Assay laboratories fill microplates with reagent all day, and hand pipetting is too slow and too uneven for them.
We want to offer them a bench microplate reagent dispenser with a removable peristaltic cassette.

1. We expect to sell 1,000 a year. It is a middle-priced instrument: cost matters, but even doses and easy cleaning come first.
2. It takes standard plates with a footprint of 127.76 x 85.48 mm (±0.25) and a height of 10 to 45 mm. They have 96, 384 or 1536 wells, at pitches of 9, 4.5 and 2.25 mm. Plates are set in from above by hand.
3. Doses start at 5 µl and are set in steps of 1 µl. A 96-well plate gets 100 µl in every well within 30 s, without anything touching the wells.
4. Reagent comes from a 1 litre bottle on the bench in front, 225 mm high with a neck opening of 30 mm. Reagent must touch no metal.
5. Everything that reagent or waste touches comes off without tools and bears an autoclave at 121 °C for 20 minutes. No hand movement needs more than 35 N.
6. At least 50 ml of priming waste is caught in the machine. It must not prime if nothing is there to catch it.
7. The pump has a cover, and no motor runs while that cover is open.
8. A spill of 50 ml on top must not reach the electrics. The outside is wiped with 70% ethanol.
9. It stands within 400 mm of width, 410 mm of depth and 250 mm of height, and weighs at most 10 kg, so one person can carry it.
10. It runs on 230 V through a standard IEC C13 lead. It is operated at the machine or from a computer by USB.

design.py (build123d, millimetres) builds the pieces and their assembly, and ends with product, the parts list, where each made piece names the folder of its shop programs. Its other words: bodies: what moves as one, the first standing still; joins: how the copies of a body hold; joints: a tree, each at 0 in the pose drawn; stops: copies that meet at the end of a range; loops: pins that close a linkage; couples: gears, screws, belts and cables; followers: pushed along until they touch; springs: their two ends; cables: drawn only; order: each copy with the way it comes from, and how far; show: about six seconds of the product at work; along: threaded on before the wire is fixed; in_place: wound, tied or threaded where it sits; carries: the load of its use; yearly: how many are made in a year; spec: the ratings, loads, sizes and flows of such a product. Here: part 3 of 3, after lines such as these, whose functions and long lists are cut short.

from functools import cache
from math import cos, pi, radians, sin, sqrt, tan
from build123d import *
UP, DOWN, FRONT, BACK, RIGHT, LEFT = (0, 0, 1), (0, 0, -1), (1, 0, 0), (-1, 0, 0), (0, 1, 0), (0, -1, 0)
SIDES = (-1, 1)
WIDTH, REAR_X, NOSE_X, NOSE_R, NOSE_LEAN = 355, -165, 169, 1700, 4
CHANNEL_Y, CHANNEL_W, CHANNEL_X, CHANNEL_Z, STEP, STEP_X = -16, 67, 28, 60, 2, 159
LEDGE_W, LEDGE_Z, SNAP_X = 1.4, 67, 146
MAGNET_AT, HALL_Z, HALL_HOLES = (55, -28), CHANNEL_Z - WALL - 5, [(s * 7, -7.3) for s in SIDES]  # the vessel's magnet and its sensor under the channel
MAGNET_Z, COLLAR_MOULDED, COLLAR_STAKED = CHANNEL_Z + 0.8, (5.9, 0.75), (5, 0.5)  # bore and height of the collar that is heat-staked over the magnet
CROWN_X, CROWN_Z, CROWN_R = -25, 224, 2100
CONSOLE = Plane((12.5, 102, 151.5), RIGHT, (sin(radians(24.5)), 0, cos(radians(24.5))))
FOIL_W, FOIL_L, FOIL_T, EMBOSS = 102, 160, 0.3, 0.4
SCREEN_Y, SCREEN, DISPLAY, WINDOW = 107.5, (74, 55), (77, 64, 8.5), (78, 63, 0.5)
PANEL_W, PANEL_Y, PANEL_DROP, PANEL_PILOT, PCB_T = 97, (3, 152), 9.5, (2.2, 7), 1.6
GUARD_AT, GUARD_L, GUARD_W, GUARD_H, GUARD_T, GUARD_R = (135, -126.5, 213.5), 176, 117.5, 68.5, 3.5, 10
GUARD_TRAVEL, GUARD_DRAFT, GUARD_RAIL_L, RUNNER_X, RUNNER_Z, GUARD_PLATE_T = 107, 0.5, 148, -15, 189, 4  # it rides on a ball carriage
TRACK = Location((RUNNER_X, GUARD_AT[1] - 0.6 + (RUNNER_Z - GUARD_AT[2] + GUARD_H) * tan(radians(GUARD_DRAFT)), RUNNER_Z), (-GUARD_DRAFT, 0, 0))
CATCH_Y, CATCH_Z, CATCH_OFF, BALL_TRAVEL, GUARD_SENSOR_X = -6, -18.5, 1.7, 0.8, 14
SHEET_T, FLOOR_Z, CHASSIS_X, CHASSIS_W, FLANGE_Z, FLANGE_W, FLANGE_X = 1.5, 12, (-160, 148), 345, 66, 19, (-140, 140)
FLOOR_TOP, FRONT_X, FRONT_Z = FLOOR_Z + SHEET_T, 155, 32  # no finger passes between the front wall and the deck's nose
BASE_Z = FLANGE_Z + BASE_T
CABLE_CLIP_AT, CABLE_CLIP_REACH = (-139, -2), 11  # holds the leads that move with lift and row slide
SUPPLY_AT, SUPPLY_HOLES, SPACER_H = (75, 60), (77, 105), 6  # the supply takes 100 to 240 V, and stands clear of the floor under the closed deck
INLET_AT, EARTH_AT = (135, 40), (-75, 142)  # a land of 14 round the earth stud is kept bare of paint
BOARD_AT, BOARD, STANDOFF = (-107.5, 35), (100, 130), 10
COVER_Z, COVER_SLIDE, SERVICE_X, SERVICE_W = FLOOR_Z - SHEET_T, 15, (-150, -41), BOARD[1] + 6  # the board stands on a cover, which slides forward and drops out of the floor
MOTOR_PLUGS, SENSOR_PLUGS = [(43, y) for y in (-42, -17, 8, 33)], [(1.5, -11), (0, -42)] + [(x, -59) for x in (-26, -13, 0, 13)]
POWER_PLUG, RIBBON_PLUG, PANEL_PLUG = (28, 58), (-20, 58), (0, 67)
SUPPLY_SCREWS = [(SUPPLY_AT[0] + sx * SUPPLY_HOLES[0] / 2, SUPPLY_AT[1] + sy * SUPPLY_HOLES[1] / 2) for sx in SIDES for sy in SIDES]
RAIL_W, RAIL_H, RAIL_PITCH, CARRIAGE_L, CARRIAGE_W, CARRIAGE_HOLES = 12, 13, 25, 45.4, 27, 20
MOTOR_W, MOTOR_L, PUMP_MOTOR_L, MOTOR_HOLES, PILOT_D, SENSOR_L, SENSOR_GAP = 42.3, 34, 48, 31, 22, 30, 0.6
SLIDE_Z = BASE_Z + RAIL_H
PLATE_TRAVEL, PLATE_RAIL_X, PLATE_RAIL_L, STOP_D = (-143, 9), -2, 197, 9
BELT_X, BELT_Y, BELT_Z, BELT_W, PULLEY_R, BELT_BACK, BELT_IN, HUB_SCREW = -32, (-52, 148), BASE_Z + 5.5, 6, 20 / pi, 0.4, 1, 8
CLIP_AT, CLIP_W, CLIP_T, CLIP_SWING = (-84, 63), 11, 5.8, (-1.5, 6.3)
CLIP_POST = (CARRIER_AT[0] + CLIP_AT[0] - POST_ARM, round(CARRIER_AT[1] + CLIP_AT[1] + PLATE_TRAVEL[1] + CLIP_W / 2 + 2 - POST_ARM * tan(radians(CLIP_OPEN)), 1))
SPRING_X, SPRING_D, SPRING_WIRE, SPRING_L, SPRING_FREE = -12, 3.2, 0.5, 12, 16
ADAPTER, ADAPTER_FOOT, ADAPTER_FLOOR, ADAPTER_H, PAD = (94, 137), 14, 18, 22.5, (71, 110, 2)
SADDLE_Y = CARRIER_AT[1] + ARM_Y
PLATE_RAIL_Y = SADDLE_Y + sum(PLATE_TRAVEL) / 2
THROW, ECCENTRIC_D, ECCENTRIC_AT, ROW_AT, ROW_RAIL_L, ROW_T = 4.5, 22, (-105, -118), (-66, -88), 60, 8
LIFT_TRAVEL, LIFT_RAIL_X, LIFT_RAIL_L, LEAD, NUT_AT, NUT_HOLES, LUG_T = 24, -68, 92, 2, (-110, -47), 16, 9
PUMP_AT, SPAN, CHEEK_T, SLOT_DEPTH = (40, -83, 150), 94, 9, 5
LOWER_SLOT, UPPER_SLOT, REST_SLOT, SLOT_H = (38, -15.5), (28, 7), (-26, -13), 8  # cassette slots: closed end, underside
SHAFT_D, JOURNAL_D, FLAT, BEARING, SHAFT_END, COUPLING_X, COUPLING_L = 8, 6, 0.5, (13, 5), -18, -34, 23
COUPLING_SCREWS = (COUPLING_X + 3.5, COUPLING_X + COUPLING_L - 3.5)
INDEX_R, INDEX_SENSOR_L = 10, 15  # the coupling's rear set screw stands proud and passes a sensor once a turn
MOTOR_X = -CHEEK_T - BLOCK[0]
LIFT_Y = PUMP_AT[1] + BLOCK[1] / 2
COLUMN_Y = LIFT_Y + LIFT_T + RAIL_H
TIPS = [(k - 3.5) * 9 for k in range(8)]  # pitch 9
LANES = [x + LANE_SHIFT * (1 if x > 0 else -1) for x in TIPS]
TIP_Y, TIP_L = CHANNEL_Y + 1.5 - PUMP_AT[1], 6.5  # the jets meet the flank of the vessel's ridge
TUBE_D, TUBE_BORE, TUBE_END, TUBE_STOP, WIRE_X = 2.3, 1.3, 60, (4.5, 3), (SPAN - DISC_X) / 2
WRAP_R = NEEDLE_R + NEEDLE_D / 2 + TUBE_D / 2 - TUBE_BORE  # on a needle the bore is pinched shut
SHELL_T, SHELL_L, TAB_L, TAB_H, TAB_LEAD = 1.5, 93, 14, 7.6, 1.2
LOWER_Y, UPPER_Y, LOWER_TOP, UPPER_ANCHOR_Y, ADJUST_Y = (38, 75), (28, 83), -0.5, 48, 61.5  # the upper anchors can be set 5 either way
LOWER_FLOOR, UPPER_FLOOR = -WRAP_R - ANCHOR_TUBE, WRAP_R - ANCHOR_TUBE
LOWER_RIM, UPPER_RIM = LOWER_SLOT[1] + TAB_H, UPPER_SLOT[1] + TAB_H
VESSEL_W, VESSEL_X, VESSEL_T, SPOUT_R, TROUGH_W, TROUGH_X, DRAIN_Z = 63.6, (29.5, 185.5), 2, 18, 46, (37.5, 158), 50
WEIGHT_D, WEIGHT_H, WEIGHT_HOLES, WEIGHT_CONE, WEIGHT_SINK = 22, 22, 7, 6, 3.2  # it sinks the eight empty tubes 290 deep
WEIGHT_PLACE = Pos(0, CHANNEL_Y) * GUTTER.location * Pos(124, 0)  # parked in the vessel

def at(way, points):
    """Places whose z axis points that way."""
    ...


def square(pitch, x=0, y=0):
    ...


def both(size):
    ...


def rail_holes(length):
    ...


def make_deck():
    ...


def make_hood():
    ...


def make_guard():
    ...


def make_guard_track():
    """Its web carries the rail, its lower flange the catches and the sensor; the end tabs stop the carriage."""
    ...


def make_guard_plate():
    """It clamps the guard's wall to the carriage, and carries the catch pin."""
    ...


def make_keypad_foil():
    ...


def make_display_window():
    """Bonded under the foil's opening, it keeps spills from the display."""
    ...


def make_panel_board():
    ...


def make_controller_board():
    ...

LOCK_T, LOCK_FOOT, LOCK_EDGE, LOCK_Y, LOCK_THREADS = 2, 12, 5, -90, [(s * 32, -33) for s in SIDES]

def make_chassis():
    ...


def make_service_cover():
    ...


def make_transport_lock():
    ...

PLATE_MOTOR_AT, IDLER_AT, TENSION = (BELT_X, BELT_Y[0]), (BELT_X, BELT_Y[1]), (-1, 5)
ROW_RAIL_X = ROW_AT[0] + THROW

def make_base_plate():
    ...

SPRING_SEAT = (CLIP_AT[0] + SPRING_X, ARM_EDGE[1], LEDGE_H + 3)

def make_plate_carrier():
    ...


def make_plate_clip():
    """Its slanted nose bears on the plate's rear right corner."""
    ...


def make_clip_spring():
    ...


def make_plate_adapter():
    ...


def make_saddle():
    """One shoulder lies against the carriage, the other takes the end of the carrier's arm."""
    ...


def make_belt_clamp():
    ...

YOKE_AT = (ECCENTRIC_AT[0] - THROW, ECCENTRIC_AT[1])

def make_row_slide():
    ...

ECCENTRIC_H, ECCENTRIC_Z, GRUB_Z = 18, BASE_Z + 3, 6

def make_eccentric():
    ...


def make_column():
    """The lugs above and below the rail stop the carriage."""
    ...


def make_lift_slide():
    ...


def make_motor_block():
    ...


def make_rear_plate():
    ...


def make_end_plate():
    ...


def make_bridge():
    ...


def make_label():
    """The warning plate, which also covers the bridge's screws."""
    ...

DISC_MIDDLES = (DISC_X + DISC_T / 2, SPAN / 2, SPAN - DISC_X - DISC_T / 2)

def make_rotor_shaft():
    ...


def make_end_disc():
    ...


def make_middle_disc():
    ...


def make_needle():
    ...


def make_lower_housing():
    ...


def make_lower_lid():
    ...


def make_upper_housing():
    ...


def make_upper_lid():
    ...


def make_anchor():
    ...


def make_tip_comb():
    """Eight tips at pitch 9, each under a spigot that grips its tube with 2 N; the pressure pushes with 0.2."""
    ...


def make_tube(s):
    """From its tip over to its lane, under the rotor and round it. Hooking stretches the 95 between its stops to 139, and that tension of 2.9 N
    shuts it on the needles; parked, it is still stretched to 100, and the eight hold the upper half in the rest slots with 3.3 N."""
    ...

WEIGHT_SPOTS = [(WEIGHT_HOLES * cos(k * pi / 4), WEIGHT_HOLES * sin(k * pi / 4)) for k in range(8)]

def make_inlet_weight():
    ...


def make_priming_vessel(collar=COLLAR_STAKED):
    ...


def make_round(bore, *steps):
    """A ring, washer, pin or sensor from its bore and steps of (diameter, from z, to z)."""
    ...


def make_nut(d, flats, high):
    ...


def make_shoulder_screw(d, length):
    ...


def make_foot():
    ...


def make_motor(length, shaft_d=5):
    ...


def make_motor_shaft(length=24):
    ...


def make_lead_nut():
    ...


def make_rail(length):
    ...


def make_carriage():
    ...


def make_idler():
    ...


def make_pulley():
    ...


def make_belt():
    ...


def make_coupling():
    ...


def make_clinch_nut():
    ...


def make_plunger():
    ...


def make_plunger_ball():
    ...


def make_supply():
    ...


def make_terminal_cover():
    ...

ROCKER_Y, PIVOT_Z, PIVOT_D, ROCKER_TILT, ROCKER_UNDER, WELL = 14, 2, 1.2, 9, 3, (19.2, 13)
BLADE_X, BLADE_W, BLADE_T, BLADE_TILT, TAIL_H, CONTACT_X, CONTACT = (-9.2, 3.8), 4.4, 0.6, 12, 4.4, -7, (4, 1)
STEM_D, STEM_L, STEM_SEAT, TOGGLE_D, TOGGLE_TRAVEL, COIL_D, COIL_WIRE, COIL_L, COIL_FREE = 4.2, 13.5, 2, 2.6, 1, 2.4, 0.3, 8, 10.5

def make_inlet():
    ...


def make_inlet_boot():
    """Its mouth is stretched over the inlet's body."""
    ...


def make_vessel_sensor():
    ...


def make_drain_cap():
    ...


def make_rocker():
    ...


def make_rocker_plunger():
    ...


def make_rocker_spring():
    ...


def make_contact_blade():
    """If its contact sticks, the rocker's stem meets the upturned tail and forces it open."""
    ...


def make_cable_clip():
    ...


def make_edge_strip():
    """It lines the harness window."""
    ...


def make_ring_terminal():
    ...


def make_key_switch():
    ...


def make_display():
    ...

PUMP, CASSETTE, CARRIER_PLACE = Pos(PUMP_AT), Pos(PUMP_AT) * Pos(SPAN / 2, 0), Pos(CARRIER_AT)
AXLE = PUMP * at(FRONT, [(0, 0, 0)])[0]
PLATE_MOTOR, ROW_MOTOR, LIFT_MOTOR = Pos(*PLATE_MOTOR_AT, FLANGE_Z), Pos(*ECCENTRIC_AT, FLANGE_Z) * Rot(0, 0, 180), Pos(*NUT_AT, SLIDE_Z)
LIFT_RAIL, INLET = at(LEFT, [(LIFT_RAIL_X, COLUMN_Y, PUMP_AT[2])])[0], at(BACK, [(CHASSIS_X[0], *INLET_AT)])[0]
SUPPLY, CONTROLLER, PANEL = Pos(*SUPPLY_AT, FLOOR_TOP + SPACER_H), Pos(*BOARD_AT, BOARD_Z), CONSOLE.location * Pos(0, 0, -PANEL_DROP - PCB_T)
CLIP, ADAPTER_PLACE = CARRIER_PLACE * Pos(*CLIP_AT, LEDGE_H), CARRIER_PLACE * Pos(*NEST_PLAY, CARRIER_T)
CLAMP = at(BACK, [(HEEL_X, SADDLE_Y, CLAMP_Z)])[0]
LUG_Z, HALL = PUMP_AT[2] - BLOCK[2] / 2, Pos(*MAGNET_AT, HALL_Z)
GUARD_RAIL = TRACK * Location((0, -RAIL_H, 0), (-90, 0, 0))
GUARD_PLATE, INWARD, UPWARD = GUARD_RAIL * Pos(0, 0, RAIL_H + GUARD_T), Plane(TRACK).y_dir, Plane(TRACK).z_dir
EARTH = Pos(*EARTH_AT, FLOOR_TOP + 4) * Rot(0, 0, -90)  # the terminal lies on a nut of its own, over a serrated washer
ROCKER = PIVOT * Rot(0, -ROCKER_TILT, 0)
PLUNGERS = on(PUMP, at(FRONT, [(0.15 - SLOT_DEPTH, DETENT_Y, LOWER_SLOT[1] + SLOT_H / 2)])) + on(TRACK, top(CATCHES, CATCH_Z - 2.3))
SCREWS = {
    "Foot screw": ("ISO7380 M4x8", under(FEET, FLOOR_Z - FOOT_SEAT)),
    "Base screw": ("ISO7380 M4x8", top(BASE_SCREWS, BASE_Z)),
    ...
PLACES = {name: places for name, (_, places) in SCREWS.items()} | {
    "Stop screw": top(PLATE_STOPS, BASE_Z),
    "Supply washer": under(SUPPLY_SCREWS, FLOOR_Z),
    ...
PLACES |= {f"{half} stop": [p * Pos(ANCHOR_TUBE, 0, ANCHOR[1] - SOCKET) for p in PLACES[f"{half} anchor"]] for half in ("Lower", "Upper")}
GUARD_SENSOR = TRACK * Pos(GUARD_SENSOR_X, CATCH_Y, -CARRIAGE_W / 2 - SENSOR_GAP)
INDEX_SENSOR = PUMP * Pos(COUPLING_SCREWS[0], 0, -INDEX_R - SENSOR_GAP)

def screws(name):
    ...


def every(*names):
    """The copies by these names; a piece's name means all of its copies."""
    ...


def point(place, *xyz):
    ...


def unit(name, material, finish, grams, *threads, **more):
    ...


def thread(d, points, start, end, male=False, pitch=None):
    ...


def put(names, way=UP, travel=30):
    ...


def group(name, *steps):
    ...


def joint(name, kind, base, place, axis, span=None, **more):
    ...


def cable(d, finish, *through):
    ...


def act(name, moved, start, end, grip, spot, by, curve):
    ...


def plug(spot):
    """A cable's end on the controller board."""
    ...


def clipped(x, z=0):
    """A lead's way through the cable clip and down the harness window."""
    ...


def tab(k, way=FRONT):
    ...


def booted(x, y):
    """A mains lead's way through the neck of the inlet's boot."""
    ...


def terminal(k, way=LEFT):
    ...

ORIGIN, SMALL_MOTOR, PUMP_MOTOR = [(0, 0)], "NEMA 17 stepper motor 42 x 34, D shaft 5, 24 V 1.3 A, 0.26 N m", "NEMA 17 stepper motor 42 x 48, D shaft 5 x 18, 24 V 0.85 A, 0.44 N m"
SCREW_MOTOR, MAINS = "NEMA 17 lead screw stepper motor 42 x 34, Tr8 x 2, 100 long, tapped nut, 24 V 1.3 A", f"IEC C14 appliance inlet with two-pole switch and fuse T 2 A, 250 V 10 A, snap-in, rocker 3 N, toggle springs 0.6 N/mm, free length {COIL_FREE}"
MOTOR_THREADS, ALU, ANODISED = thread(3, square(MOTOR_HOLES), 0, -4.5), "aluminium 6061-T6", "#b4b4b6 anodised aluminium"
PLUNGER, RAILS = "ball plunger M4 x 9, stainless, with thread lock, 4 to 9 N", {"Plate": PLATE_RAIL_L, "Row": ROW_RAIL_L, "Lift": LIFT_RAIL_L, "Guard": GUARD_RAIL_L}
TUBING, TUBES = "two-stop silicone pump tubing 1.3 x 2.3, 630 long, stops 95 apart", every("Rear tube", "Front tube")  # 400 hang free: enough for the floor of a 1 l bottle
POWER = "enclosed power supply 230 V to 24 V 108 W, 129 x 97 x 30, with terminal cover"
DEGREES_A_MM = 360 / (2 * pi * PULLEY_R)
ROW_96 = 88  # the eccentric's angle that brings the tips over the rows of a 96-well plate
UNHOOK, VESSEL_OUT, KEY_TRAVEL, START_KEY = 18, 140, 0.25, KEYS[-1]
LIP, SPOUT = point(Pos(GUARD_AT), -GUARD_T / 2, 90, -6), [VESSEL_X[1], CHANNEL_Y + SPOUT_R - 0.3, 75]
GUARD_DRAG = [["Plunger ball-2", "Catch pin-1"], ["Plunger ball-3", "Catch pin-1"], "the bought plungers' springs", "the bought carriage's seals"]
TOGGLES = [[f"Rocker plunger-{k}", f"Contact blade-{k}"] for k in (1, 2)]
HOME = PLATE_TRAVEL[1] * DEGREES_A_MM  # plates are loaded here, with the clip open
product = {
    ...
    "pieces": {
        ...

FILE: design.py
        "Power supply": unit(POWER, "aluminium", "aluminium", 340, thread(3, [(x - SUPPLY_AT[0], y - SUPPLY_AT[1]) for x, y in SUPPLY_SCREWS], 0, 2)),
        "Terminal cover": unit(POWER, "PC", "clear", 2),
        "Supply spacer": unit("aluminium round spacer M3 x 6, plain, outside 6", "aluminium 6061", "aluminium", 0.3),
        "Mains inlet": unit(MAINS, "PA6", "black plastic", 26),
        "Mains rocker": unit(MAINS, "PC", "black plastic", 1.5),
        "Rocker plunger": unit(MAINS, "PBT-GF30 V0", "white plastic", 0.04),
        "Rocker spring": unit(MAINS, "stainless spring steel 301", "stainless steel", 0.05),
        "Contact blade": unit(MAINS, "brass C260", "silver", 0.5),
        "Inlet boot": unit("rubber insulating boot for IEC inlet 27 x 47", "rubber CR", "black rubber", 19),
        "Serrated washer": unit("serrated lock washer DIN 6798 A 4.3", "spring steel", "zinc steel", 0.15),
        "Earth terminal": unit("crimp ring terminal M4, 0.5-1.5 mm2", "copper, tinned", "tin", 0.6),
        "Display": unit("colour TFT display module 3.5 inch, SPI, 5 V 0.6 W", "glass", "#10141c plastic", 45),
        **{name: unit("tactile switch 6 x 6 x 9.5, surface mount, 1.6 N", "PA6", "black plastic", grams) for name, grams in (("Key switch", 0.25), ("Key plunger", 0.09))},
        **{name: unit(f"inductive proximity sensor M5 x 0.5 x {n}, range 2.5 (1 on aluminium), NPN open collector 24 V", "stainless steel 303", "stainless steel", grams, thread(5, ORIGIN, 0, -n, True, 0.5))
           for name, n, grams in (("Home sensor", SENSOR_L, 4), ("Guard sensor", SENSOR_L, 4), ("Index sensor", INDEX_SENSOR_L, 2))},
        "Vessel sensor": unit("Hall proximity sensor with flange, 23 x 14 x 6, 10 mT, NPN open collector 24 V", "PA6", "black plastic", 3),
        **{f"{axis} motor": unit(name, "laminated steel", "black paint", grams, MOTOR_THREADS) for axis, name, grams in (("Plate", SMALL_MOTOR, 215), ("Row", SMALL_MOTOR, 215), ("Lift", SCREW_MOTOR, 215), ("Pump", PUMP_MOTOR, 365))},
        **{f"{axis} motor shaft": unit(name, "stainless steel 303", "ground steel", 6) for axis, name in (("Plate", SMALL_MOTOR), ("Row", SMALL_MOTOR), ("Pump", PUMP_MOTOR))},
        "Lead screw": unit(SCREW_MOTOR, "stainless steel 304", "stainless steel", 40, thread(8, ORIGIN, 3, 100, True, LEAD)),
        "Lead nut": unit(SCREW_MOTOR, "brass", "brass", 13, thread(8, ORIGIN, -3.5, 11.5, pitch=LEAD), thread(3, [(0, s * NUT_HOLES / 2) for s in SIDES], 0, -3.5)),
        **{f"{axis} rail": unit(f"miniature profile rail 12 with long carriage, tapped M4 from below, {n} long", "bearing steel", "ground steel", round(0.65 * n), thread(4, [(x, 0) for x in rail_holes(n)], 0, 8)) for axis, n in RAILS.items()},
        **{f"{axis} carriage": unit(f"miniature profile rail 12 with long carriage, tapped M4 from below, {n} long", "bearing steel", "ground steel", 54, thread(3, square(CARRIAGE_HOLES), RAIL_H, RAIL_H - 3.5)) for axis, n in RAILS.items()},
        "Pulley": unit("timing pulley GT2, 20 teeth, bore 5", "aluminium 6061", "aluminium", 6, [{"male": False, "d": 3, "pitch": 0.5, "from": [2.5, 0, HUB_SCREW], "to": [8, 0, HUB_SCREW]}]),
        "Idler": unit("idler pulley GT2 with ball bearings, 20 teeth, bore 5", "aluminium 6061", "aluminium", 5),
        "Belt": unit("timing belt GT2, 6 wide, endless, 440 long", "rubber", "black rubber", 3.2, flexible=True),
        "Stop screw": unit("shoulder screw 5 x 6, M4, 12.9", "alloy steel 12.9", "blackened steel", 3.4, thread(4, ORIGIN, 0, -8, True)),
        "Cable clip": unit("nylon P-clip 6 mm, 10 wide, M4, black", "PA6", "black plastic", 0.65),
        "Edge strip": unit("edge protector strip for 4 mm sheet, 375 long", "rubber EPDM", "black rubber", 6),
        "Idler pin": unit("shoulder screw 5 x 10, M4, 12.9", "alloy steel 12.9", "blackened steel", 4, thread(4, ORIGIN, 0, -8, True)),
        "Clip pin": unit("shoulder screw 4 x 6, M3, hardened stainless", "stainless steel 420", "stainless steel", 1.7, thread(3, ORIGIN, 0, -7, True)),
        "Catch pin": unit("hardened dowel pin 4 m6 x 16, steel, ISO 8734", "hardened steel, 60 HRC", "ground steel", 1.6),
        "Coupling": unit("Oldham coupling 16 x 23 with set screws, bores 5 and 6 x 7 deep, 0.7 N m, offset to 1", "aluminium 6061", "aluminium", 11, [{"male": False, "d": 3, "pitch": 0.5, "from": [3, 0, z], "to": [8, 0, z]} for z in COUPLING_SCREWS]),
        "Ball plunger": unit(PLUNGER, "stainless steel 303", "stainless steel", 0.7, thread(4, ORIGIN, 0, -9, True)),
        "Plunger ball": unit(PLUNGER, "stainless steel 420", "stainless steel", 0.06),
        **{name: {"bought": size} for name, size in (
            ("Foot nut", "CLINCH M4"), ("Base nut", "CLINCH M4"), ("Cover nut", "CLINCH M4"), ("Stowage nut", "CLINCH M3"), ("Standoff", "STANDOFF M3x10"),
            ("Earth stud", "STUD M4x16"), ("Bonding nut", "ISO4032 M4"), ("Earth washer", "ISO7089 M4"), ("Earth nut", "ISO10511 M4"),
            ("Sensor nut", "ISO4035 M5x0.5"), ("Catch nut", "ISO4035 M4"), ("Idler washer", "ISO7089 M5"), ("Supply washer", "ISO7089 M3"),
            ("Rail pin", "ISO2338 3x6"), ("Column dowel", "ISO2338 3x10"), ("Pump dowel", "ISO2338 3x10"), ("Clip post", "ISO2338 4x30"),
            ("Bearing outer ring", "BEARING 686"), ("Bearing inner ring", "BEARING 686"))},
        **{name: {"bought": size, "finish": "stainless steel"} for name, (size, _) in SCREWS.items()},
        "Calibration screw": unit("socket screw ISO 4762 M2 x 20, stainless, with thread lock (polyamide patch, DIN 267-28)", "stainless steel 304", "stainless steel", 0.55, thread(2, ORIGIN, 0, -20, True)),
    },
    "bodies": {
        "frame": ["Chassis-1"],
        "rocker": every("Mains rocker", "Rocker spring"),
        **{f"{body} {k}": [f"{piece}-{k}"] for body, piece in (("toggle", "Rocker plunger"), ("blade", "Contact blade")) for k in (1, 2)},
        "start key": ["Key plunger-10"],  # the other nine keys move alike
        "pulley": every("Plate motor shaft", "Pulley", "Pulley set screw"),
        "idler": every("Idler"),
        "plate": every("Plate carriage", "Saddle", "Belt clamp", "Clamp screw", "Plate carrier", "Arm screw", "Clip pin", "Clip spring"),
        "clip": every("Plate clip"),
        "adapter": every("Plate adapter"),
        "eccentric": every("Row motor shaft", "Eccentric", "Eccentric set screw"),
        "row": every("Row carriage", "Row slide", "Row screw", "Lift motor", "Lift motor screw", "Column", "Column dowel", "Column screw", "Lift rail", "Lift rail screw", "Home sensor-3", "Sensor nut-3"),
        "lead screw": every("Lead screw"),
        "lift": every("Lift carriage", "Lift slide", "Lift screw", "Lead nut", "Nut screw", "Pump screw", "Pump dowel", "Motor block", "Index sensor", "Sensor nut-5", "Pump motor", "Pump motor screw", "Block screw", "Rear plate", "End plate", "Bridge",
                      "Rear bridge screw", "Front bridge screw", "Label", "Bearing outer ring", "Ball plunger-1", "Plunger ball-1", "Lower housing", "Lower lid", "Lower lid screw", "Lower anchor", "Tip comb", *TUBES, "Lower stop", "Wire sleeve-1", "Wire sleeve-2"),
        "rotor": every("Pump motor shaft", "Coupling", "Coupling set screw", "Index screw", "Rotor shaft", "Bearing inner ring", "End disc", "Middle disc", "Disc set screw", "Needle"),  # the needles also spin
        # each calibration screw turns and moves its anchor; the upper stops are fast on the tubes, which stretch as this half moves
        "upper half": every("Upper housing", "Upper lid", "Upper lid screw", "Upper anchor", "Calibration screw", "Upper stop", "Wire sleeve-3", "Wire sleeve-4"),
        "guard": every("Guard", "Guard carriage", "Guard plate", "Guard screw", "Catch pin"),
        "catch": ["Plunger ball-2"],
        "rear catch": ["Plunger ball-3"],
        "vessel": every("Priming vessel", "Vessel magnet", "Drain cap", "Inlet weight"),
    },
    # Nuts, standoffs and stud are clinched: the sheet flows into their grooves
    # The lower half lies in its slots, held by the tubes' pull and the ball plunger, and comes out by hand
    "joins": [[c, seat + "-1", "press"] for seat, *names in (
        ("Chassis", "Foot nut", "Base nut", "Cover nut", "Stowage nut", "Earth stud"), ("Service cover", "Standoff"), ("Mains inlet", "Inlet boot"), ("Base plate", "Edge strip", "Rail pin", "Clip post"),
        ("Column", "Column dowel"), ("Motor block", "Pump dowel"), ("Rotor shaft", "Bearing inner ring"), ("Guard plate", "Catch pin"), ("Tip comb", *TUBES), ("Priming vessel", "Drain cap")) for c in every(*names)]
    + [["Mains inlet-1", "Chassis-1", "snap"], ["Keypad foil-1", "Hood-1", "glue"], ["Display window-1", "Keypad foil-1", "glue"], ["Display-1", "Panel board-1", "solder"], ["Label-1", "End plate-1", "glue"],
       ["Lower housing-1", "Plunger ball-1", "snap"], ["Priming vessel-1", "Vessel magnet-1", "stake"], ["Inlet weight-1", "Priming vessel-1", "rests"]]
    + [[c, "Panel board-1", "solder"] for c in every("Key switch")]
    + [[stop, anchor, "press"] for stop, anchor in zip(every("Lower stop", "Upper stop"), every("Lower anchor", "Upper anchor"))],
    "joints": [
        joint("rocker", "hinge", "frame", ROCKER, RIGHT, (0, 2 * ROCKER_TILT), holds_by=TOGGLES[0]),
        *[joint(f"toggle {k}", "slide", "rocker", p, Plane(ROCKER).z_dir, (0, TOGGLE_TRAVEL)) for k, p in enumerate(PLACES["Rocker plunger"], 1)],
        *[joint(f"blade {k}", "hinge", "frame", p, LEFT, (0, 2 * BLADE_TILT)) for k, p in enumerate(PLACES["Contact blade"], 1)],
        joint("start key", "slide", "frame", START_KEY, -CONSOLE.z_dir, (0, KEY_TRAVEL), holds_by=["Key plunger-10", "Key switch-10"]),
        joint("pulley", "hinge", "frame", PLATE_MOTOR, UP, [t * DEGREES_A_MM for t in PLATE_TRAVEL]),
        joint("idler", "hinge", "frame", Pos(*IDLER_AT, BELT_Z), UP),
        joint("plate", "slide", "frame", Pos(PLATE_RAIL_X, SADDLE_Y, SLIDE_Z), RIGHT, PLATE_TRAVEL),
        joint("clip", "hinge", "plate", CLIP, UP, CLIP_SWING),
        joint("adapter", "slide", "plate", ADAPTER_PLACE, UP, (0, 130), loose=True, after={"pulley": HOME}),
        joint("eccentric", "hinge", "frame", ROW_MOTOR, UP),
        joint("row", "slide", "frame", Pos(*ROW_AT, SLIDE_Z), FRONT, (0, 2 * THROW)),
        joint("lead screw", "hinge", "row", LIFT_MOTOR, DOWN, both(2 * LIFT_TRAVEL * 360 / LEAD)),
        joint("lift", "slide", "row", LIFT_RAIL, UP, both(2 * LIFT_TRAVEL)),
        joint("rotor", "hinge", "lift", PUMP, FRONT),
        joint("upper half", "slide", "lift", CASSETTE * Pos(0, *UPPER_SLOT), RIGHT, (0, UNHOOK), comes_out=True),  # the last straight of its swing round the rotor
        joint("guard", "slide", "frame", GUARD_RAIL, BACK, (0, GUARD_TRAVEL), holds_by=["Plunger ball-2", "Catch pin-1"]),
        joint("catch", "slide", "frame", PLUNGERS[1], -UPWARD, (0, BALL_TRAVEL)),
        joint("rear catch", "slide", "frame", PLUNGERS[2], -UPWARD, (0, BALL_TRAVEL)),
        joint("vessel", "slide", "frame", Pos(SNAP_X, CHANNEL_Y, CHANNEL_Z), FRONT, (0, VESSEL_OUT), loose=True, holds_by=["Priming vessel-1", "Deck-1"]),
    ],
    "stops": [{"joint": name, "at": end, "between": pair} for name, end, pair in (
        *[("rocker", end, ["Mains rocker-1", "Mains inlet-1"]) for end in (0, 2 * ROCKER_TILT)],
        *[(f"blade {k}", end, [f"Contact blade-{k}", "Mains inlet-1"]) for k in (1, 2) for end in (0, 2 * BLADE_TILT)],
        ("plate", PLATE_TRAVEL[0], ["Plate carriage-1", "Stop screw-1"]), ("plate", PLATE_TRAVEL[1], ["Plate carriage-1", "Stop screw-2"]),
        ("lift", -LIFT_TRAVEL, ["Lift carriage-1", "Column-1"]), ("lift", LIFT_TRAVEL, ["Lift carriage-1", "Column-1"]),
        ("guard", 0, ["Guard carriage-1", "Guard track-1"]), ("guard", GUARD_TRAVEL, ["Guard carriage-1", "Guard track-1"]), ("upper half", 0, ["Upper housing-1", "Rear plate-1"]))],
    "loops": [{"between": ["row", "eccentric"], "type": "slot", "at": [*YOKE_AT, SLIDE_Z + ROW_T / 2], "axis": list(UP), "along": list(RIGHT)}],
    "couples": [
        {"follows": "idler", "drive": "pulley", "between": ["Idler-1", "Pulley-1"], "belt": "Belt-1"},
        {"follows": "plate", "drive": "pulley", "ratio": 1 / DEGREES_A_MM, "between": ["Belt clamp-1", "Pulley-1"], "belt": "Belt-1"},  # clamped to the belt's straight run
        {"follows": "lift", "drive": "lead screw", "ratio": LEAD / 360, "between": ["Lead nut-1", "Lead screw-1"]},
    ],
    "followers": [{"joint": name, "between": every(*copies), "toward": -1} for name, *copies in (
        ("clip", "Plate clip", "Plate adapter", "Clip post"), ("catch", "Plunger ball-2", "Catch pin"), ("rear catch", "Plunger ball-3", "Catch pin"), ("toggle 1", *TOGGLES[0]), ("toggle 2", *TOGGLES[1]))]
    + [{"joint": f"blade {k}", "between": [blade, plunger, "Mains rocker-1"], "toward": 1} for k, (plunger, blade) in enumerate(TOGGLES, 1)],
    "springs": [{"copy": "Clip spring-1", "from": ["plate", point(CARRIER_PLACE * Pos(SPRING_SEAT), 0, -6, 0)], "to": ["clip", point(CARRIER_PLACE * Pos(SPRING_SEAT), 0, SPRING_L - 6, 0)]}]
    + [{"copy": f"Rocker spring-{k}", "from": [f"toggle {k}", point(p)], "to": ["rocker", point(p, 0, 0, COIL_L)]} for k, p in enumerate(PLACES["Rocker spring"], 1)],
    "cables": [
        cable(2.5, "brown plastic", tab(0), ("frame", point(INLET, -3, -2, -35), RIGHT), tab(3, BACK)),
        cable(2.5, "blue plastic", tab(1), ("frame", point(INLET, 6, -2, -39), RIGHT), tab(4, BACK)),

        cable(2.5, "brown plastic", tab(5), *booted(-1.5, 1.5), ("frame", (5, 143, 36), FRONT), terminal(0)),
        cable(2.5, "blue plastic", tab(6), *booted(1.5, 1.5), ("frame", (10, 148, 38), FRONT), terminal(1)),
        cable(2.5, "green plastic", tab(2), *booted(-1.5, -1.5), ("frame", (-85, 115, 28), DOWN), ("frame", point(EARTH, 17, 0, 2.15), RIGHT)),
        cable(2.5, "green plastic", tab(2), *booted(1.5, -1.5), ("frame", (15, 153, 40), FRONT), terminal(2)),
        *[cable(2, colour, terminal(k, RIGHT), ("frame", (45, 142 - 2 * s, 48), BACK), ("frame", (-45, 118 - s, 48), BACK), plug((POWER_PLUG[0] + s * 2.5, POWER_PLUG[1])))
          for k, s, colour in ((5, -1, "red plastic"), (3, 1, "black plastic"))],
        cable(3.5, "grey plastic", ("frame", point(PLATE_MOTOR, -MOTOR_W / 2, 0, -15), BACK), plug(MOTOR_PLUGS[1])),
        cable(3.5, "grey plastic", ("frame", point(ROW_MOTOR, 0, -MOTOR_W / 2, -26), RIGHT), plug(MOTOR_PLUGS[0])),
        cable(3.5, "grey plastic", ("row", point(LIFT_MOTOR, 0, MOTOR_W / 2, -28), RIGHT), plug(MOTOR_PLUGS[2])),
        cable(3.5, "grey plastic", ("lift", point(AXLE, 0, 0, MOTOR_X - PUMP_MOTOR_L), BACK), ("row", (-141, -50, 125), (0, 0.5, -0.9)), *clipped(-1.25), plug(MOTOR_PLUGS[3])),
        *[cable(2, "black plastic", *way, plug(spot)) for spot, way in zip(SENSOR_PLUGS, (
            [("frame", point(GUARD_SENSOR, 0, 0, -SENSOR_L), DOWN), ("frame", (-25, -145, 120), BACK), ("frame", (-135, -135, 115), (-0.3, 0.9, -0.1)), ("frame", (-138, -5, 105), RIGHT), ("frame", (-122, 22, BASE_Z), DOWN)],
            [("lift", point(INDEX_SENSOR, 0, 0, -INDEX_SENSOR_L), DOWN), ("lift", point(INDEX_SENSOR, -12, 0, -INDEX_SENSOR_L - 9), BACK), ("lift", (-70, -83, 124), BACK), ("row", (-141, -50, 118), (0, 0.5, -0.9)), *clipped(0.8, 1.8)],
            [("frame", point(PLACES["Home sensor"][1], 0, 0, -SENSOR_L), DOWN)],
            [("row", point(PLACES["Home sensor"][2], 0, 0, -SENSOR_L), RIGHT), ("row", (-115, 0, 175), (-0.7, -0.3, -0.6)), ("row", (-138, -28, 110), DOWN), *clipped(1.75)],
            [("frame", point(PLACES["Home sensor"][0], 0, 0, -SENSOR_L), DOWN), ("frame", (-55, 90, 55), LEFT)],
            [("frame", point(HALL, -11.5, 0, 0), BACK), ("frame", (-30, -20, 50), BACK)]))],
        cable(5, "grey plastic", ("frame", point(PANEL, *PANEL_PLUG, -7), -CONSOLE.z_dir), ("frame", (-76, 72, 132), LEFT), ("frame", (-104, 25, 126), BACK), ("frame", (-134, 60, 122), RIGHT),
              ("frame", (-134, 116, 116), RIGHT), ("frame", (-106, 144, 112), FRONT), ("frame", (-76, 116, 104), LEFT), ("frame", (-100, 92, 100), (-1, 0, -0.3)),
              ("frame", (-120, 100, BASE_Z), DOWN), plug(RIBBON_PLUG)),  # its loop lets the hood be lifted off while it is plugged in
        *[cable(TUBE_D, "#e9e9e4 rubber", ("lift", point(place, 0, TUBE_END, WRAP_R), RIGHT), ("lift", point(CASSETTE, SHELL_L / 2, TUBE_END + 18.5 - k * TUBE_D, WRAP_R), FRONT),
                ("vessel", point(WEIGHT_PLACE, *WEIGHT_SPOTS[k], WEIGHT_H), DOWN)) for k, place in enumerate(PLACES["Rear tube"] + PLACES["Front tube"])],  # the tubes' inlet ends, less their slack; they go through the weight
        *[cable(0.8, "stainless steel", ("lift", point(CASSETTE, s * WIRE_X, LOWER_Y[0] + 5, -WRAP_R), LEFT),
                *[("lift", point(CASSETTE, s * WIRE_X, y, z), way) for y, z, way in ((8, -WRAP_R, LEFT), (-WRAP_R, 0, UP), (8, WRAP_R, RIGHT))],
                ("upper half", point(CASSETTE, s * WIRE_X, UPPER_Y[0] + 5, WRAP_R), RIGHT)) for s in SIDES],  # slack wires outside the end discs; taut round the shaft, they limit the tubes' stretch
    ],
    "order": [
        {"put": ["Chassis-1"]}, put("Foot nut, Cover nut"), put("Stowage nut", FRONT, 10), put("Base nut", DOWN, 10), put("Earth stud", DOWN), put("Foot", DOWN), put("Foot screw", DOWN),
        put("Supply spacer"), put("Power supply, Terminal cover", UP, 70), put("Supply washer", DOWN), put("Supply screw", DOWN), put("Mains inlet, Mains rocker, Rocker plunger, Rocker spring, Contact blade", BACK, 50),
        {"put": ["Inlet boot-1"], "path": [[25, 0, 0], [0, -20, 0], [0, 0, 50]]}, put("Serrated washer"), put("Bonding nut"), put("Earth terminal"), put("Earth washer"), put("Earth nut"),
        group("lift", {"put": ["Row slide-1"]}, put("Lift motor, Lead screw, Lead nut", DOWN, 110), put("Lift motor screw"),
              group("column", {"put": ["Column-1"]}, put("Column dowel", DOWN)), put("@column"), put("Column screw", DOWN),
              put("Lift rail, Lift carriage", LEFT, 20), put("Lift rail screw", RIGHT), put("Lift slide", UP, 90), put("Lift screw", LEFT), put("Nut screw", UP, 60),
              put("Home sensor-3", RIGHT), put("Sensor nut-3", RIGHT)),
        group("drives", {"put": ["Base plate-1"]}, put("Rail pin, Clip post"), put("Plate motor, Plate motor shaft", DOWN), put("Row motor, Row motor shaft", DOWN), put("Motor screw"),
              put("Plate rail, Plate carriage"), put("Row rail, Row carriage"), put("Rail screw", DOWN), put("Stop screw"), put("Cable clip"), put("Cable screw"),
              {"put": ["Edge strip-1"], "in_place": "wound"},  # pushed on along the window's edge
              put("Home sensor-1, Home sensor-2", DOWN), put("Sensor nut-1, Sensor nut-2", DOWN),
              put("Pulley"), put("Pulley set screw", FRONT, 10), put("Idler washer"), put("Idler"), put("Idler pin"), {"put": ["Belt-1"], "in_place": "wound"},
              put("Saddle"), put("Belt clamp"), put("Clamp screw", BACK, 15), put("Eccentric"), put("Eccentric set screw", BACK, 20), put("@lift", UP, 60), put("Row screw", UP, 10)),
        put("@drives", UP, 50), put("Base screw"),
        group("deck", {"put": ["Deck-1"]}, put("Vessel sensor", DOWN), put("Vessel sensor screw", DOWN)), put("@deck", UP, 210), put("Deck screw", DOWN, 70),
        group("controller", {"put": ["Service cover-1"]}, put("Standoff", DOWN), put("Controller board"), put("Board screw")),
        {"put": ["@controller"], "path": [[COVER_SLIDE, 0, 0], [0, 0, -40]]}, put("Cover screw", DOWN), put("Transport lock", BACK), put("Lock screw", BACK),
        group("rotor", {"put": ["Rotor shaft-1"]}, put("Middle disc", FRONT, 70), put("Needle", FRONT, 70), put("End disc-1", BACK, 40), put("End disc-2", FRONT), put("Disc set screw", UP, 15),
              put("Bearing outer ring-1, Bearing inner ring-1", BACK), put("Bearing outer ring-2, Bearing inner ring-2", FRONT)),
        group("pump", {"put": ["Rear plate-1"]}, put("Ball plunger-1, Plunger ball-1", BACK, 10), put("Bridge", FRONT), put("Rear bridge screw", BACK), put("@rotor", FRONT), put("End plate", FRONT), put("Front bridge screw", FRONT),
              put("Label", FRONT), put("Coupling", BACK),
              group("motor", {"put": ["Motor block-1"]}, put("Pump dowel", RIGHT), put("Pump motor, Pump motor shaft", BACK), put("Pump motor screw", FRONT, 45)),
              put("@motor", BACK), put("Block screw", BACK, 45), put("Coupling set screw, Index screw", UP, 25), put("Index sensor", DOWN), put("Sensor nut-5", DOWN)),
        put("@pump", LEFT), put("Pump screw", RIGHT),
        group("lower tray", {"put": ["Lower housing-1"]}, put("Tip comb"), put("Lower anchor")), put("@lower tray", RIGHT, 20),
        {"put": every(*TUBES, "Lower stop", "Upper stop"), "in_place": "wound"}, put("Wire sleeve-1, Wire sleeve-2"), {"put": ["Lower lid-1"], "path": [[0, 0, 9.7], [0, 45, 0]]}, put("Lower lid screw"),
        *[group(anchor, {"put": [anchor]}, put(screw, RIGHT)) for anchor, screw in zip(every("Upper anchor"), every("Calibration screw"))],
        group("upper tray", {"put": ["Upper housing-1"]}, *[put("@" + anchor) for anchor in every("Upper anchor")]), put("@upper tray", RIGHT, 35),
        put("Wire sleeve-3, Wire sleeve-4"), put("Upper lid"), put("Upper lid screw"),
        group("carrier", {"put": ["Plate carrier-1"]}, put("Clip spring", RIGHT, 15), put("Plate clip", RIGHT, 20), put("Clip pin")), put("@carrier"), put("Arm screw"),
        group("hood", {"put": ["Hood-1"]}, group("panel", {"put": ["Panel board-1"]}, put("Key switch, Key plunger", CONSOLE.z_dir), put("Display", CONSOLE.z_dir)), put("@panel", DOWN, 130), put("Panel screw", -CONSOLE.z_dir, 10),
              group("foil", {"put": ["Keypad foil-1"]}, put("Display window", -CONSOLE.z_dir, 10)), put("@foil"),
              group("track", {"put": ["Guard track-1"]}, put("Guard rail, Guard carriage", INWARD), put("Guard rail screw", -INWARD), put("Guard sensor", -UPWARD), put("Sensor nut-4", -UPWARD),
                    put("Ball plunger-2, Plunger ball-2", -UPWARD), put("Ball plunger-3, Plunger ball-3", -UPWARD), put("Catch nut", -UPWARD)),
              put("@track", DOWN, 130), put("Track screw", DOWN, 12), put("Guard", FRONT, 70),
              group("guard plate", {"put": ["Guard plate-1"]}, put("Catch pin", -INWARD)), put("@guard plate", INWARD, 20), put("Guard screw", INWARD, 15)),
        put("@hood", UP, 130), put("Hood screw-1", LEFT), put("Hood screw-2", RIGHT), put("Hood screw-3, Hood screw-4", BACK),
        group("vessel", {"put": ["Priming vessel-1"]}, put("Vessel magnet, Drain cap", DOWN)), put("@vessel", FRONT, 145), put("Inlet weight"), put("Plate adapter"),
    ],
    "show": [
        {"move": {"rotor": 360, "pulley": HOME}, "seconds": 1},
        {"move": {"eccentric": ROW_96, "lead screw": 4 * 360 / LEAD}, "seconds": 0.5},  # the pump changes its height only while the carrier is at home
        {"move": {"pulley": -39 * DEGREES_A_MM}, "seconds": 1},
        {"move": {"pulley": -138 * DEGREES_A_MM, "rotor": 1800}, "seconds": 2.5, "steady": True},
        {"move": {"pulley": HOME}, "seconds": 1},
        {"move": {"eccentric": 0, "lead screw": 0}, "seconds": 0.5},
        {"move": {"guard": GUARD_TRAVEL}, "seconds": 1},
    ],
    "carries": [{"on": ["Plate adapter-1"], "newtons": 3}],
    "spec": {
        "size": [370, WIDTH, CROWN_Z], "grams": 8850, "volts": 230, "watts": 100,
        "mates": [["Plate carrier-1", "SBS nest"], ["Plate adapter-1", "SBS nest"], ["Tip comb-1", "pitch 9"]],
        "wetted": every(*TUBES, "Tip comb", "Inlet weight", "Priming vessel", "Drain cap"), "meets": ["water", "ethanol", "autoclave"], "range_c": [10, 121],
        "loads": [{"on": "Upper housing-1", "newtons": 24, "way": list(LEFT)}, {"on": "Middle disc-1", "newtons": 48, "way": list(RIGHT)}, {"joint": "rotor", "newton_metres": 0.21}],
        "work": [{"drive": drive, "by": "motor", "out": out, "travel": travel, "newtons": newtons, "rated": rated} for drive, out, travel, newtons, rated in (
            ("pulley", "plate", PLATE_TRAVEL[1] - PLATE_TRAVEL[0], 12, 130), ("eccentric", "row", 2 * THROW, 5, 130), ("lead screw", "lift", 2 * LIFT_TRAVEL, 20, 55))],  # at 1 A the plate drive stalls at 31 N, at 0.4 A the lift at 90 N
        "flows": [{"of": "water", "bar": 0.5, "in": point(CASSETTE, LANES[0], TUBE_END - 1, WRAP_R), "out": point(CASSETTE, TIPS[0], TIP_Y, LOWER_FLOOR - 6), "bore": 0.5}],  # one of eight; the needles pinch it into slugs
        "acts": [
            act("switch on", "rocker", 0, 2 * ROCKER_TILT, "Mains rocker-1", point(INLET, 7, ROCKER_Y, 6), every("Rocker spring") + TOGGLES, [[0, 3.1], [7, 2.7], [9, 1.1], [11, -0.5], [17.5, -1], [18, 1]]),
            act("push the guard in", "guard", 0, GUARD_TRAVEL, "Guard-1", LIP, GUARD_DRAG, [[0, 5.8], [1.7, 2], [3, -0.6], [3.5, 1], [103.5, 1], [103.8, 5.8], [105.3, 2], [107, -0.6]]),
            act("slide the priming vessel in", "vessel", VESSEL_OUT, 0, "Priming vessel-1", SPOUT, [["Priming vessel-1", "Deck-1"]], [[140, 0.2], [14, 0.2], [12, 4.5], [3, 3.5], [0, 0.2]]),
            act("hook the cassette", "upper half", UNHOOK, 0, "Upper housing-1", point(CASSETTE, 0, 78, 9), ["tension of the eight stretched tubes"], [[18, -29], [0, -23]]),
            act("set the adapter in the carrier", "adapter", 130, 0, "Plate adapter-1", point(ADAPTER_PLACE, ADAPTER[0] / 2, 0, 17), ["its weight"], [[130, -2.6], [0.2, -2.6], [0, 1]]),
            {"act": "plate in nest", "mate": "SBS plate", "from": 15, "to": 0, "hold": "Plate adapter-1", "by": ["its weight"], "curve": [[15, -0.6], [0.2, -0.6], [0, 1]], "source": "worked"},
            act("pull the guard out", "guard", GUARD_TRAVEL, 0, "Guard-1", LIP, GUARD_DRAG, [[107, 5.8], [105.3, 2], [104, -0.6], [103.5, 1], [3.5, 1], [3.2, 5.8], [1.7, 2], [0, -0.6]]),
            act("key press", "start key", 0, KEY_TRAVEL, "Key plunger-10", point(START_KEY, 0, 0, PANEL_DROP), ["the bought switch's snap dome", "the foil over it"], [[0, 0.8], [0.15, 3.8], [0.2, 3.4], [0.25, 5]]),
        ],
    },
}

if __name__ == "__main__":
    assembly = Compound(children=[
        Pos() * make_chassis(),  # Chassis-1
        Pos() * make_deck(),  # Deck-1
        Pos() * make_hood(),  # Hood-1
        Pos(GUARD_AT) * make_guard(),  # Guard-1
        TRACK * make_guard_track(),  # Guard track-1
        GUARD_RAIL * Pos(-GUARD_TRAVEL / 2, 0) * make_rail(GUARD_RAIL_L),  # Guard rail-1
        GUARD_RAIL * make_carriage(),  # Guard carriage-1
        GUARD_PLATE * make_guard_plate(),  # Guard plate-1
        GUARD_PLATE * Pos(0, -CATCH_Z, GUARD_PLATE_T - 16) * make_round(0, (4, 0, 16)),  # Catch pin-1
        *[p * make_nut(4, 7, 2) for p in PLACES["Catch nut"]],  # Catch nut
        GUARD_SENSOR * make_round(0, (5, -SENSOR_L, 0)),  # Guard sensor-1
        CONSOLE.location * make_keypad_foil(),  # Keypad foil-1
        CONSOLE.location * Pos(0, SCREEN_Y, -FOIL_T - WINDOW[2]) * make_display_window(),  # Display window-1
        PANEL * make_panel_board(),  # Panel board-1
        PANEL * Pos(0, SCREEN_Y, PCB_T) * make_display(),  # Display-1
        *[p * make_key_switch() for p in PLACES["Key switch"]],  # Key switch
        *[p * make_round(0, (3.5, 2.7, PANEL_DROP)) for p in PLACES["Key plunger"]],  # Key plunger
        CONTROLLER * make_controller_board(),  # Controller board-1
        SUPPLY * make_supply(),  # Power supply-1
        SUPPLY * make_terminal_cover(),  # Terminal cover-1
        *[p * make_round(3.2, (6, 0, SPACER_H)) for p in PLACES["Supply spacer"]],  # Supply spacer
        INLET * make_inlet(),  # Mains inlet-1
        INLET * make_inlet_boot(),  # Inlet boot-1
        ROCKER * make_rocker(),  # Mains rocker-1
        *[p * make_rocker_plunger() for p in PLACES["Rocker plunger"]],  # Rocker plunger
        *[p * make_rocker_spring() for p in PLACES["Rocker spring"]],  # Rocker spring
        *[p * make_contact_blade() for p in PLACES["Contact blade"]],  # Contact blade
        Pos(*EARTH_AT, FLOOR_Z) * make_round(0, (4, 0, 16)),  # Earth stud-1
        Pos(*EARTH_AT, FLOOR_TOP) * make_round(4.3, (8, 0, 0.8)),  # Serrated washer-1
        EARTH * Pos(0, 0, -3.2) * make_nut(4, 7, 3.2),  # Bonding nut-1
        EARTH * make_ring_terminal(),  # Earth terminal-1
        EARTH * Pos(0, 0, 0.75) * make_round(4.3, (9, 0, 0.8)),  # Earth washer-1
        EARTH * Pos(0, 0, 1.55) * make_nut(4, 7, 5),  # Earth nut-1
        *[p * make_foot() for p in PLACES["Foot"]],  # Foot
        *[p * make_clinch_nut() for p in PLACES["Foot nut"]],  # Foot nut
        *[p * make_clinch_nut() for p in PLACES["Base nut"]],  # Base nut
        *[p * make_clinch_nut() for p in PLACES["Cover nut"]],  # Cover nut
        *[p * make_round(3, (4.2, -0.9, 0), (6.3, 0, 1.5)) for p in PLACES["Stowage nut"]],  # Stowage nut
        Pos(0, 0, COVER_Z) * make_service_cover(),  # Service cover-1
        Pos(CHASSIS_X[0] - LOCK_T, LOCK_Y, FLOOR_Z - LOCK_T) * make_transport_lock(),  # Transport lock-1
        *[p * make_round(3, (4.2, 0, STANDOFF)) for p in PLACES["Standoff"]],  # Standoff
        *[p * make_round(3.2, (7, 0, 0.5)) for p in PLACES["Supply washer"]],  # Supply washer
        Pos() * make_base_plate(),  # Base plate-1
        *[p * make_round(0, (3, 0, 6)) for p in PLACES["Rail pin"]],  # Rail pin
        Pos(*CLIP_POST, FLANGE_Z) * make_round(0, (4, 0, 30)),  # Clip post-1
        Pos(0, 0, FLANGE_Z) * make_edge_strip(),  # Edge strip-1
        Pos(*CABLE_CLIP_AT, BASE_Z) * make_cable_clip(),  # Cable clip-1
        *[p * make_shoulder_screw(5, 6) for p in PLACES["Stop screw"]],  # Stop screw
        *[p * make_round(0, (5, -SENSOR_L, 0)) for p in PLACES["Home sensor"]],  # Home sensor
        *[p * make_nut(5, 8, 2.5) for p in PLACES["Sensor nut"]],  # Sensor nut
        Location((PLATE_RAIL_X, PLATE_RAIL_Y, BASE_Z), (0, 0, 90)) * make_rail(PLATE_RAIL_L),  # Plate rail-1
        Location((PLATE_RAIL_X, SADDLE_Y, BASE_Z), (0, 0, 90)) * make_carriage(),  # Plate carriage-1
        PLATE_MOTOR * make_motor(MOTOR_L),  # Plate motor-1
        PLATE_MOTOR * make_motor_shaft(),  # Plate motor shaft-1
        Pos(*PLATE_MOTOR_AT, BELT_Z) * make_pulley(),  # Pulley-1
        Pos(*IDLER_AT, BELT_Z) * make_idler(),  # Idler-1
        Pos(*IDLER_AT, BASE_Z) * make_round(5.3, (10, 0, 1)),  # Idler washer-1
        Pos(*IDLER_AT, BASE_Z) * make_shoulder_screw(5, 10),  # Idler pin-1
        Pos(BELT_X, sum(BELT_Y) / 2, BELT_Z) * make_belt(),  # Belt-1
        Pos(PLATE_RAIL_X, SADDLE_Y, SLIDE_Z) * make_saddle(),  # Saddle-1
        CLAMP * make_belt_clamp(),  # Belt clamp-1
        CARRIER_PLACE * make_plate_carrier(),  # Plate carrier-1
        CLIP * Pos(0, 0, 0.1) * make_plate_clip(),  # Plate clip-1
        CLIP * make_shoulder_screw(4, 6),  # Clip pin-1
        CARRIER_PLACE * at(RIGHT, [SPRING_SEAT])[0] * Pos(0, 0, -6) * make_clip_spring(),  # Clip spring-1
        ADAPTER_PLACE * make_plate_adapter(),  # Plate adapter-1
        Pos(ROW_RAIL_X, ROW_AT[1], BASE_Z) * make_rail(ROW_RAIL_L),  # Row rail-1
        Pos(*ROW_AT, BASE_Z) * make_carriage(),  # Row carriage-1
        ROW_MOTOR * make_motor(MOTOR_L),  # Row motor-1
        ROW_MOTOR * make_motor_shaft(),  # Row motor shaft-1
        Pos(*YOKE_AT, ECCENTRIC_Z) * make_eccentric(),  # Eccentric-1
        Pos(0, 0, SLIDE_Z) * make_row_slide(),  # Row slide-1
        Pos(0, COLUMN_Y, PUMP_AT[2]) * make_column(),  # Column-1
        *[p * make_round(0, (3, 0, 10)) for p in PLACES["Column dowel"]],  # Column dowel
        LIFT_RAIL * make_rail(LIFT_RAIL_L),  # Lift rail-1
        LIFT_RAIL * make_carriage(),  # Lift carriage-1
        LIFT_MOTOR * make_motor(MOTOR_L, 8),  # Lift motor-1
        LIFT_MOTOR * make_round(0, (8, -20, 100)),  # Lead screw-1
        Pos(*NUT_AT, LUG_Z) * make_lead_nut(),  # Lead nut-1
        Pos(0, LIFT_Y, PUMP_AT[2]) * make_lift_slide(),  # Lift slide-1
        PUMP * Pos(MOTOR_X, 0) * make_motor_block(),  # Motor block-1
        *[p * make_round(0, (3, 0, 10)) for p in PLACES["Pump dowel"]],  # Pump dowel
        INDEX_SENSOR * make_round(0, (5, -INDEX_SENSOR_L, 0)),  # Index sensor-1
        AXLE * Pos(0, 0, MOTOR_X) * make_motor(PUMP_MOTOR_L),  # Pump motor-1
        AXLE * Pos(0, 0, MOTOR_X) * make_motor_shaft(18),  # Pump motor shaft-1
        AXLE * make_coupling(),  # Coupling-1
        PUMP * make_rear_plate(),  # Rear plate-1
        PUMP * Pos(SPAN, 0) * make_end_plate(),  # End plate-1
        PUMP * make_bridge(),  # Bridge-1
        AXLE * Pos(0, 0, SPAN + CHEEK_T) * make_label(),  # Label-1
        *[p * make_plunger() for p in PLUNGERS],  # Ball plunger
        *[p * make_plunger_ball() for p in PLUNGERS],  # Plunger ball
        *[p * make_round(8.4, (BEARING[0], 0, BEARING[1])) for p in PLACES["Bearing outer ring"]],  # Bearing outer ring
        *[p * make_round(JOURNAL_D, (8.2, 0, BEARING[1])) for p in PLACES["Bearing inner ring"]],  # Bearing inner ring
        AXLE * make_rotor_shaft(),  # Rotor shaft-1
        *[p * make_end_disc() for p in PLACES["End disc"]],  # End disc
        AXLE * Pos(0, 0, DISC_MIDDLES[1]) * make_middle_disc(),  # Middle disc-1
        *[p * make_needle() for p in PLACES["Needle"]],  # Needle
        CASSETTE * make_lower_housing(),  # Lower housing-1
        CASSETTE * make_lower_lid(),  # Lower lid-1
        CASSETTE * make_upper_housing(),  # Upper housing-1
        CASSETTE * Pos(0, 0, UPPER_RIM) * make_upper_lid(),  # Upper lid-1
        CASSETTE * Pos(0, TIP_Y, LOWER_FLOOR) * make_tip_comb(),  # Tip comb-1
        *[p * make_anchor() for p in PLACES["Lower anchor"]],  # Lower anchor
        *[p * make_anchor() for p in PLACES["Upper anchor"]],  # Upper anchor
        *[p * make_tube(-1) for p in PLACES["Rear tube"]],  # Rear tube
        *[p * make_tube(1) for p in PLACES["Front tube"]],  # Front tube
        *[p * make_round(0.8, (2.2, 0, 3)) for p in PLACES["Wire sleeve"]],  # Wire sleeve
        *[p * make_round(TUBE_D, (TUBE_STOP[0], 0, TUBE_STOP[1])) for p in PLACES["Lower stop"]],  # Lower stop
        *[p * make_round(TUBE_D, (TUBE_STOP[0], 0, TUBE_STOP[1])) for p in PLACES["Upper stop"]],  # Upper stop
        Pos(0, CHANNEL_Y) * make_priming_vessel(),  # Priming vessel-1
        Pos(*MAGNET_AT, MAGNET_Z) * make_round(0, (6, 0, 3)),  # Vessel magnet-1
        Pos(VESSEL_X[1], CHANNEL_Y, DRAIN_Z) * make_drain_cap(),  # Drain cap-1
        HALL * make_vessel_sensor(),  # Vessel sensor-1
        WEIGHT_PLACE * make_inlet_weight(),  # Inlet weight-1
        *screws("Foot screw"),  # Foot screw
        *screws("Base screw"),  # Base screw
        *screws("Supply screw"),  # Supply screw
        *screws("Board screw"),  # Board screw
        *screws("Cover screw"),  # Cover screw
        *screws("Lock screw"),  # Lock screw
        *screws("Motor screw"),  # Motor screw
        *screws("Rail screw"),  # Rail screw
        *screws("Cable screw"),  # Cable screw
        *screws("Pulley set screw"),  # Pulley set screw
        *screws("Clamp screw"),  # Clamp screw
        *screws("Arm screw"),  # Arm screw
        *screws("Eccentric set screw"),  # Eccentric set screw
        *screws("Row screw"),  # Row screw
        *screws("Lift motor screw"),  # Lift motor screw
        *screws("Column screw"),  # Column screw
        *screws("Lift rail screw"),  # Lift rail screw
        *screws("Lift screw"),  # Lift screw
        *screws("Nut screw"),  # Nut screw
        *screws("Pump screw"),  # Pump screw
        *screws("Pump motor screw"),  # Pump motor screw
        *screws("Block screw"),  # Block screw
        *screws("Rear bridge screw"),  # Rear bridge screw
        *screws("Front bridge screw"),  # Front bridge screw
        *screws("Coupling set screw"),  # Coupling set screw
        *screws("Index screw"),  # Index screw
        *screws("Disc set screw"),  # Disc set screw
        *screws("Deck screw"),  # Deck screw
        *screws("Vessel sensor screw"),  # Vessel sensor screw
        *screws("Track screw"),  # Track screw
        *screws("Guard rail screw"),  # Guard rail screw
        *screws("Guard screw"),  # Guard screw
        *screws("Panel screw"),  # Panel screw
        *screws("Hood screw"),  # Hood screw
        *screws("Lower lid screw"),  # Lower lid screw
        *screws("Upper lid screw"),  # Upper lid screw
        *screws("Calibration screw"),  # Calibration screw
    ])
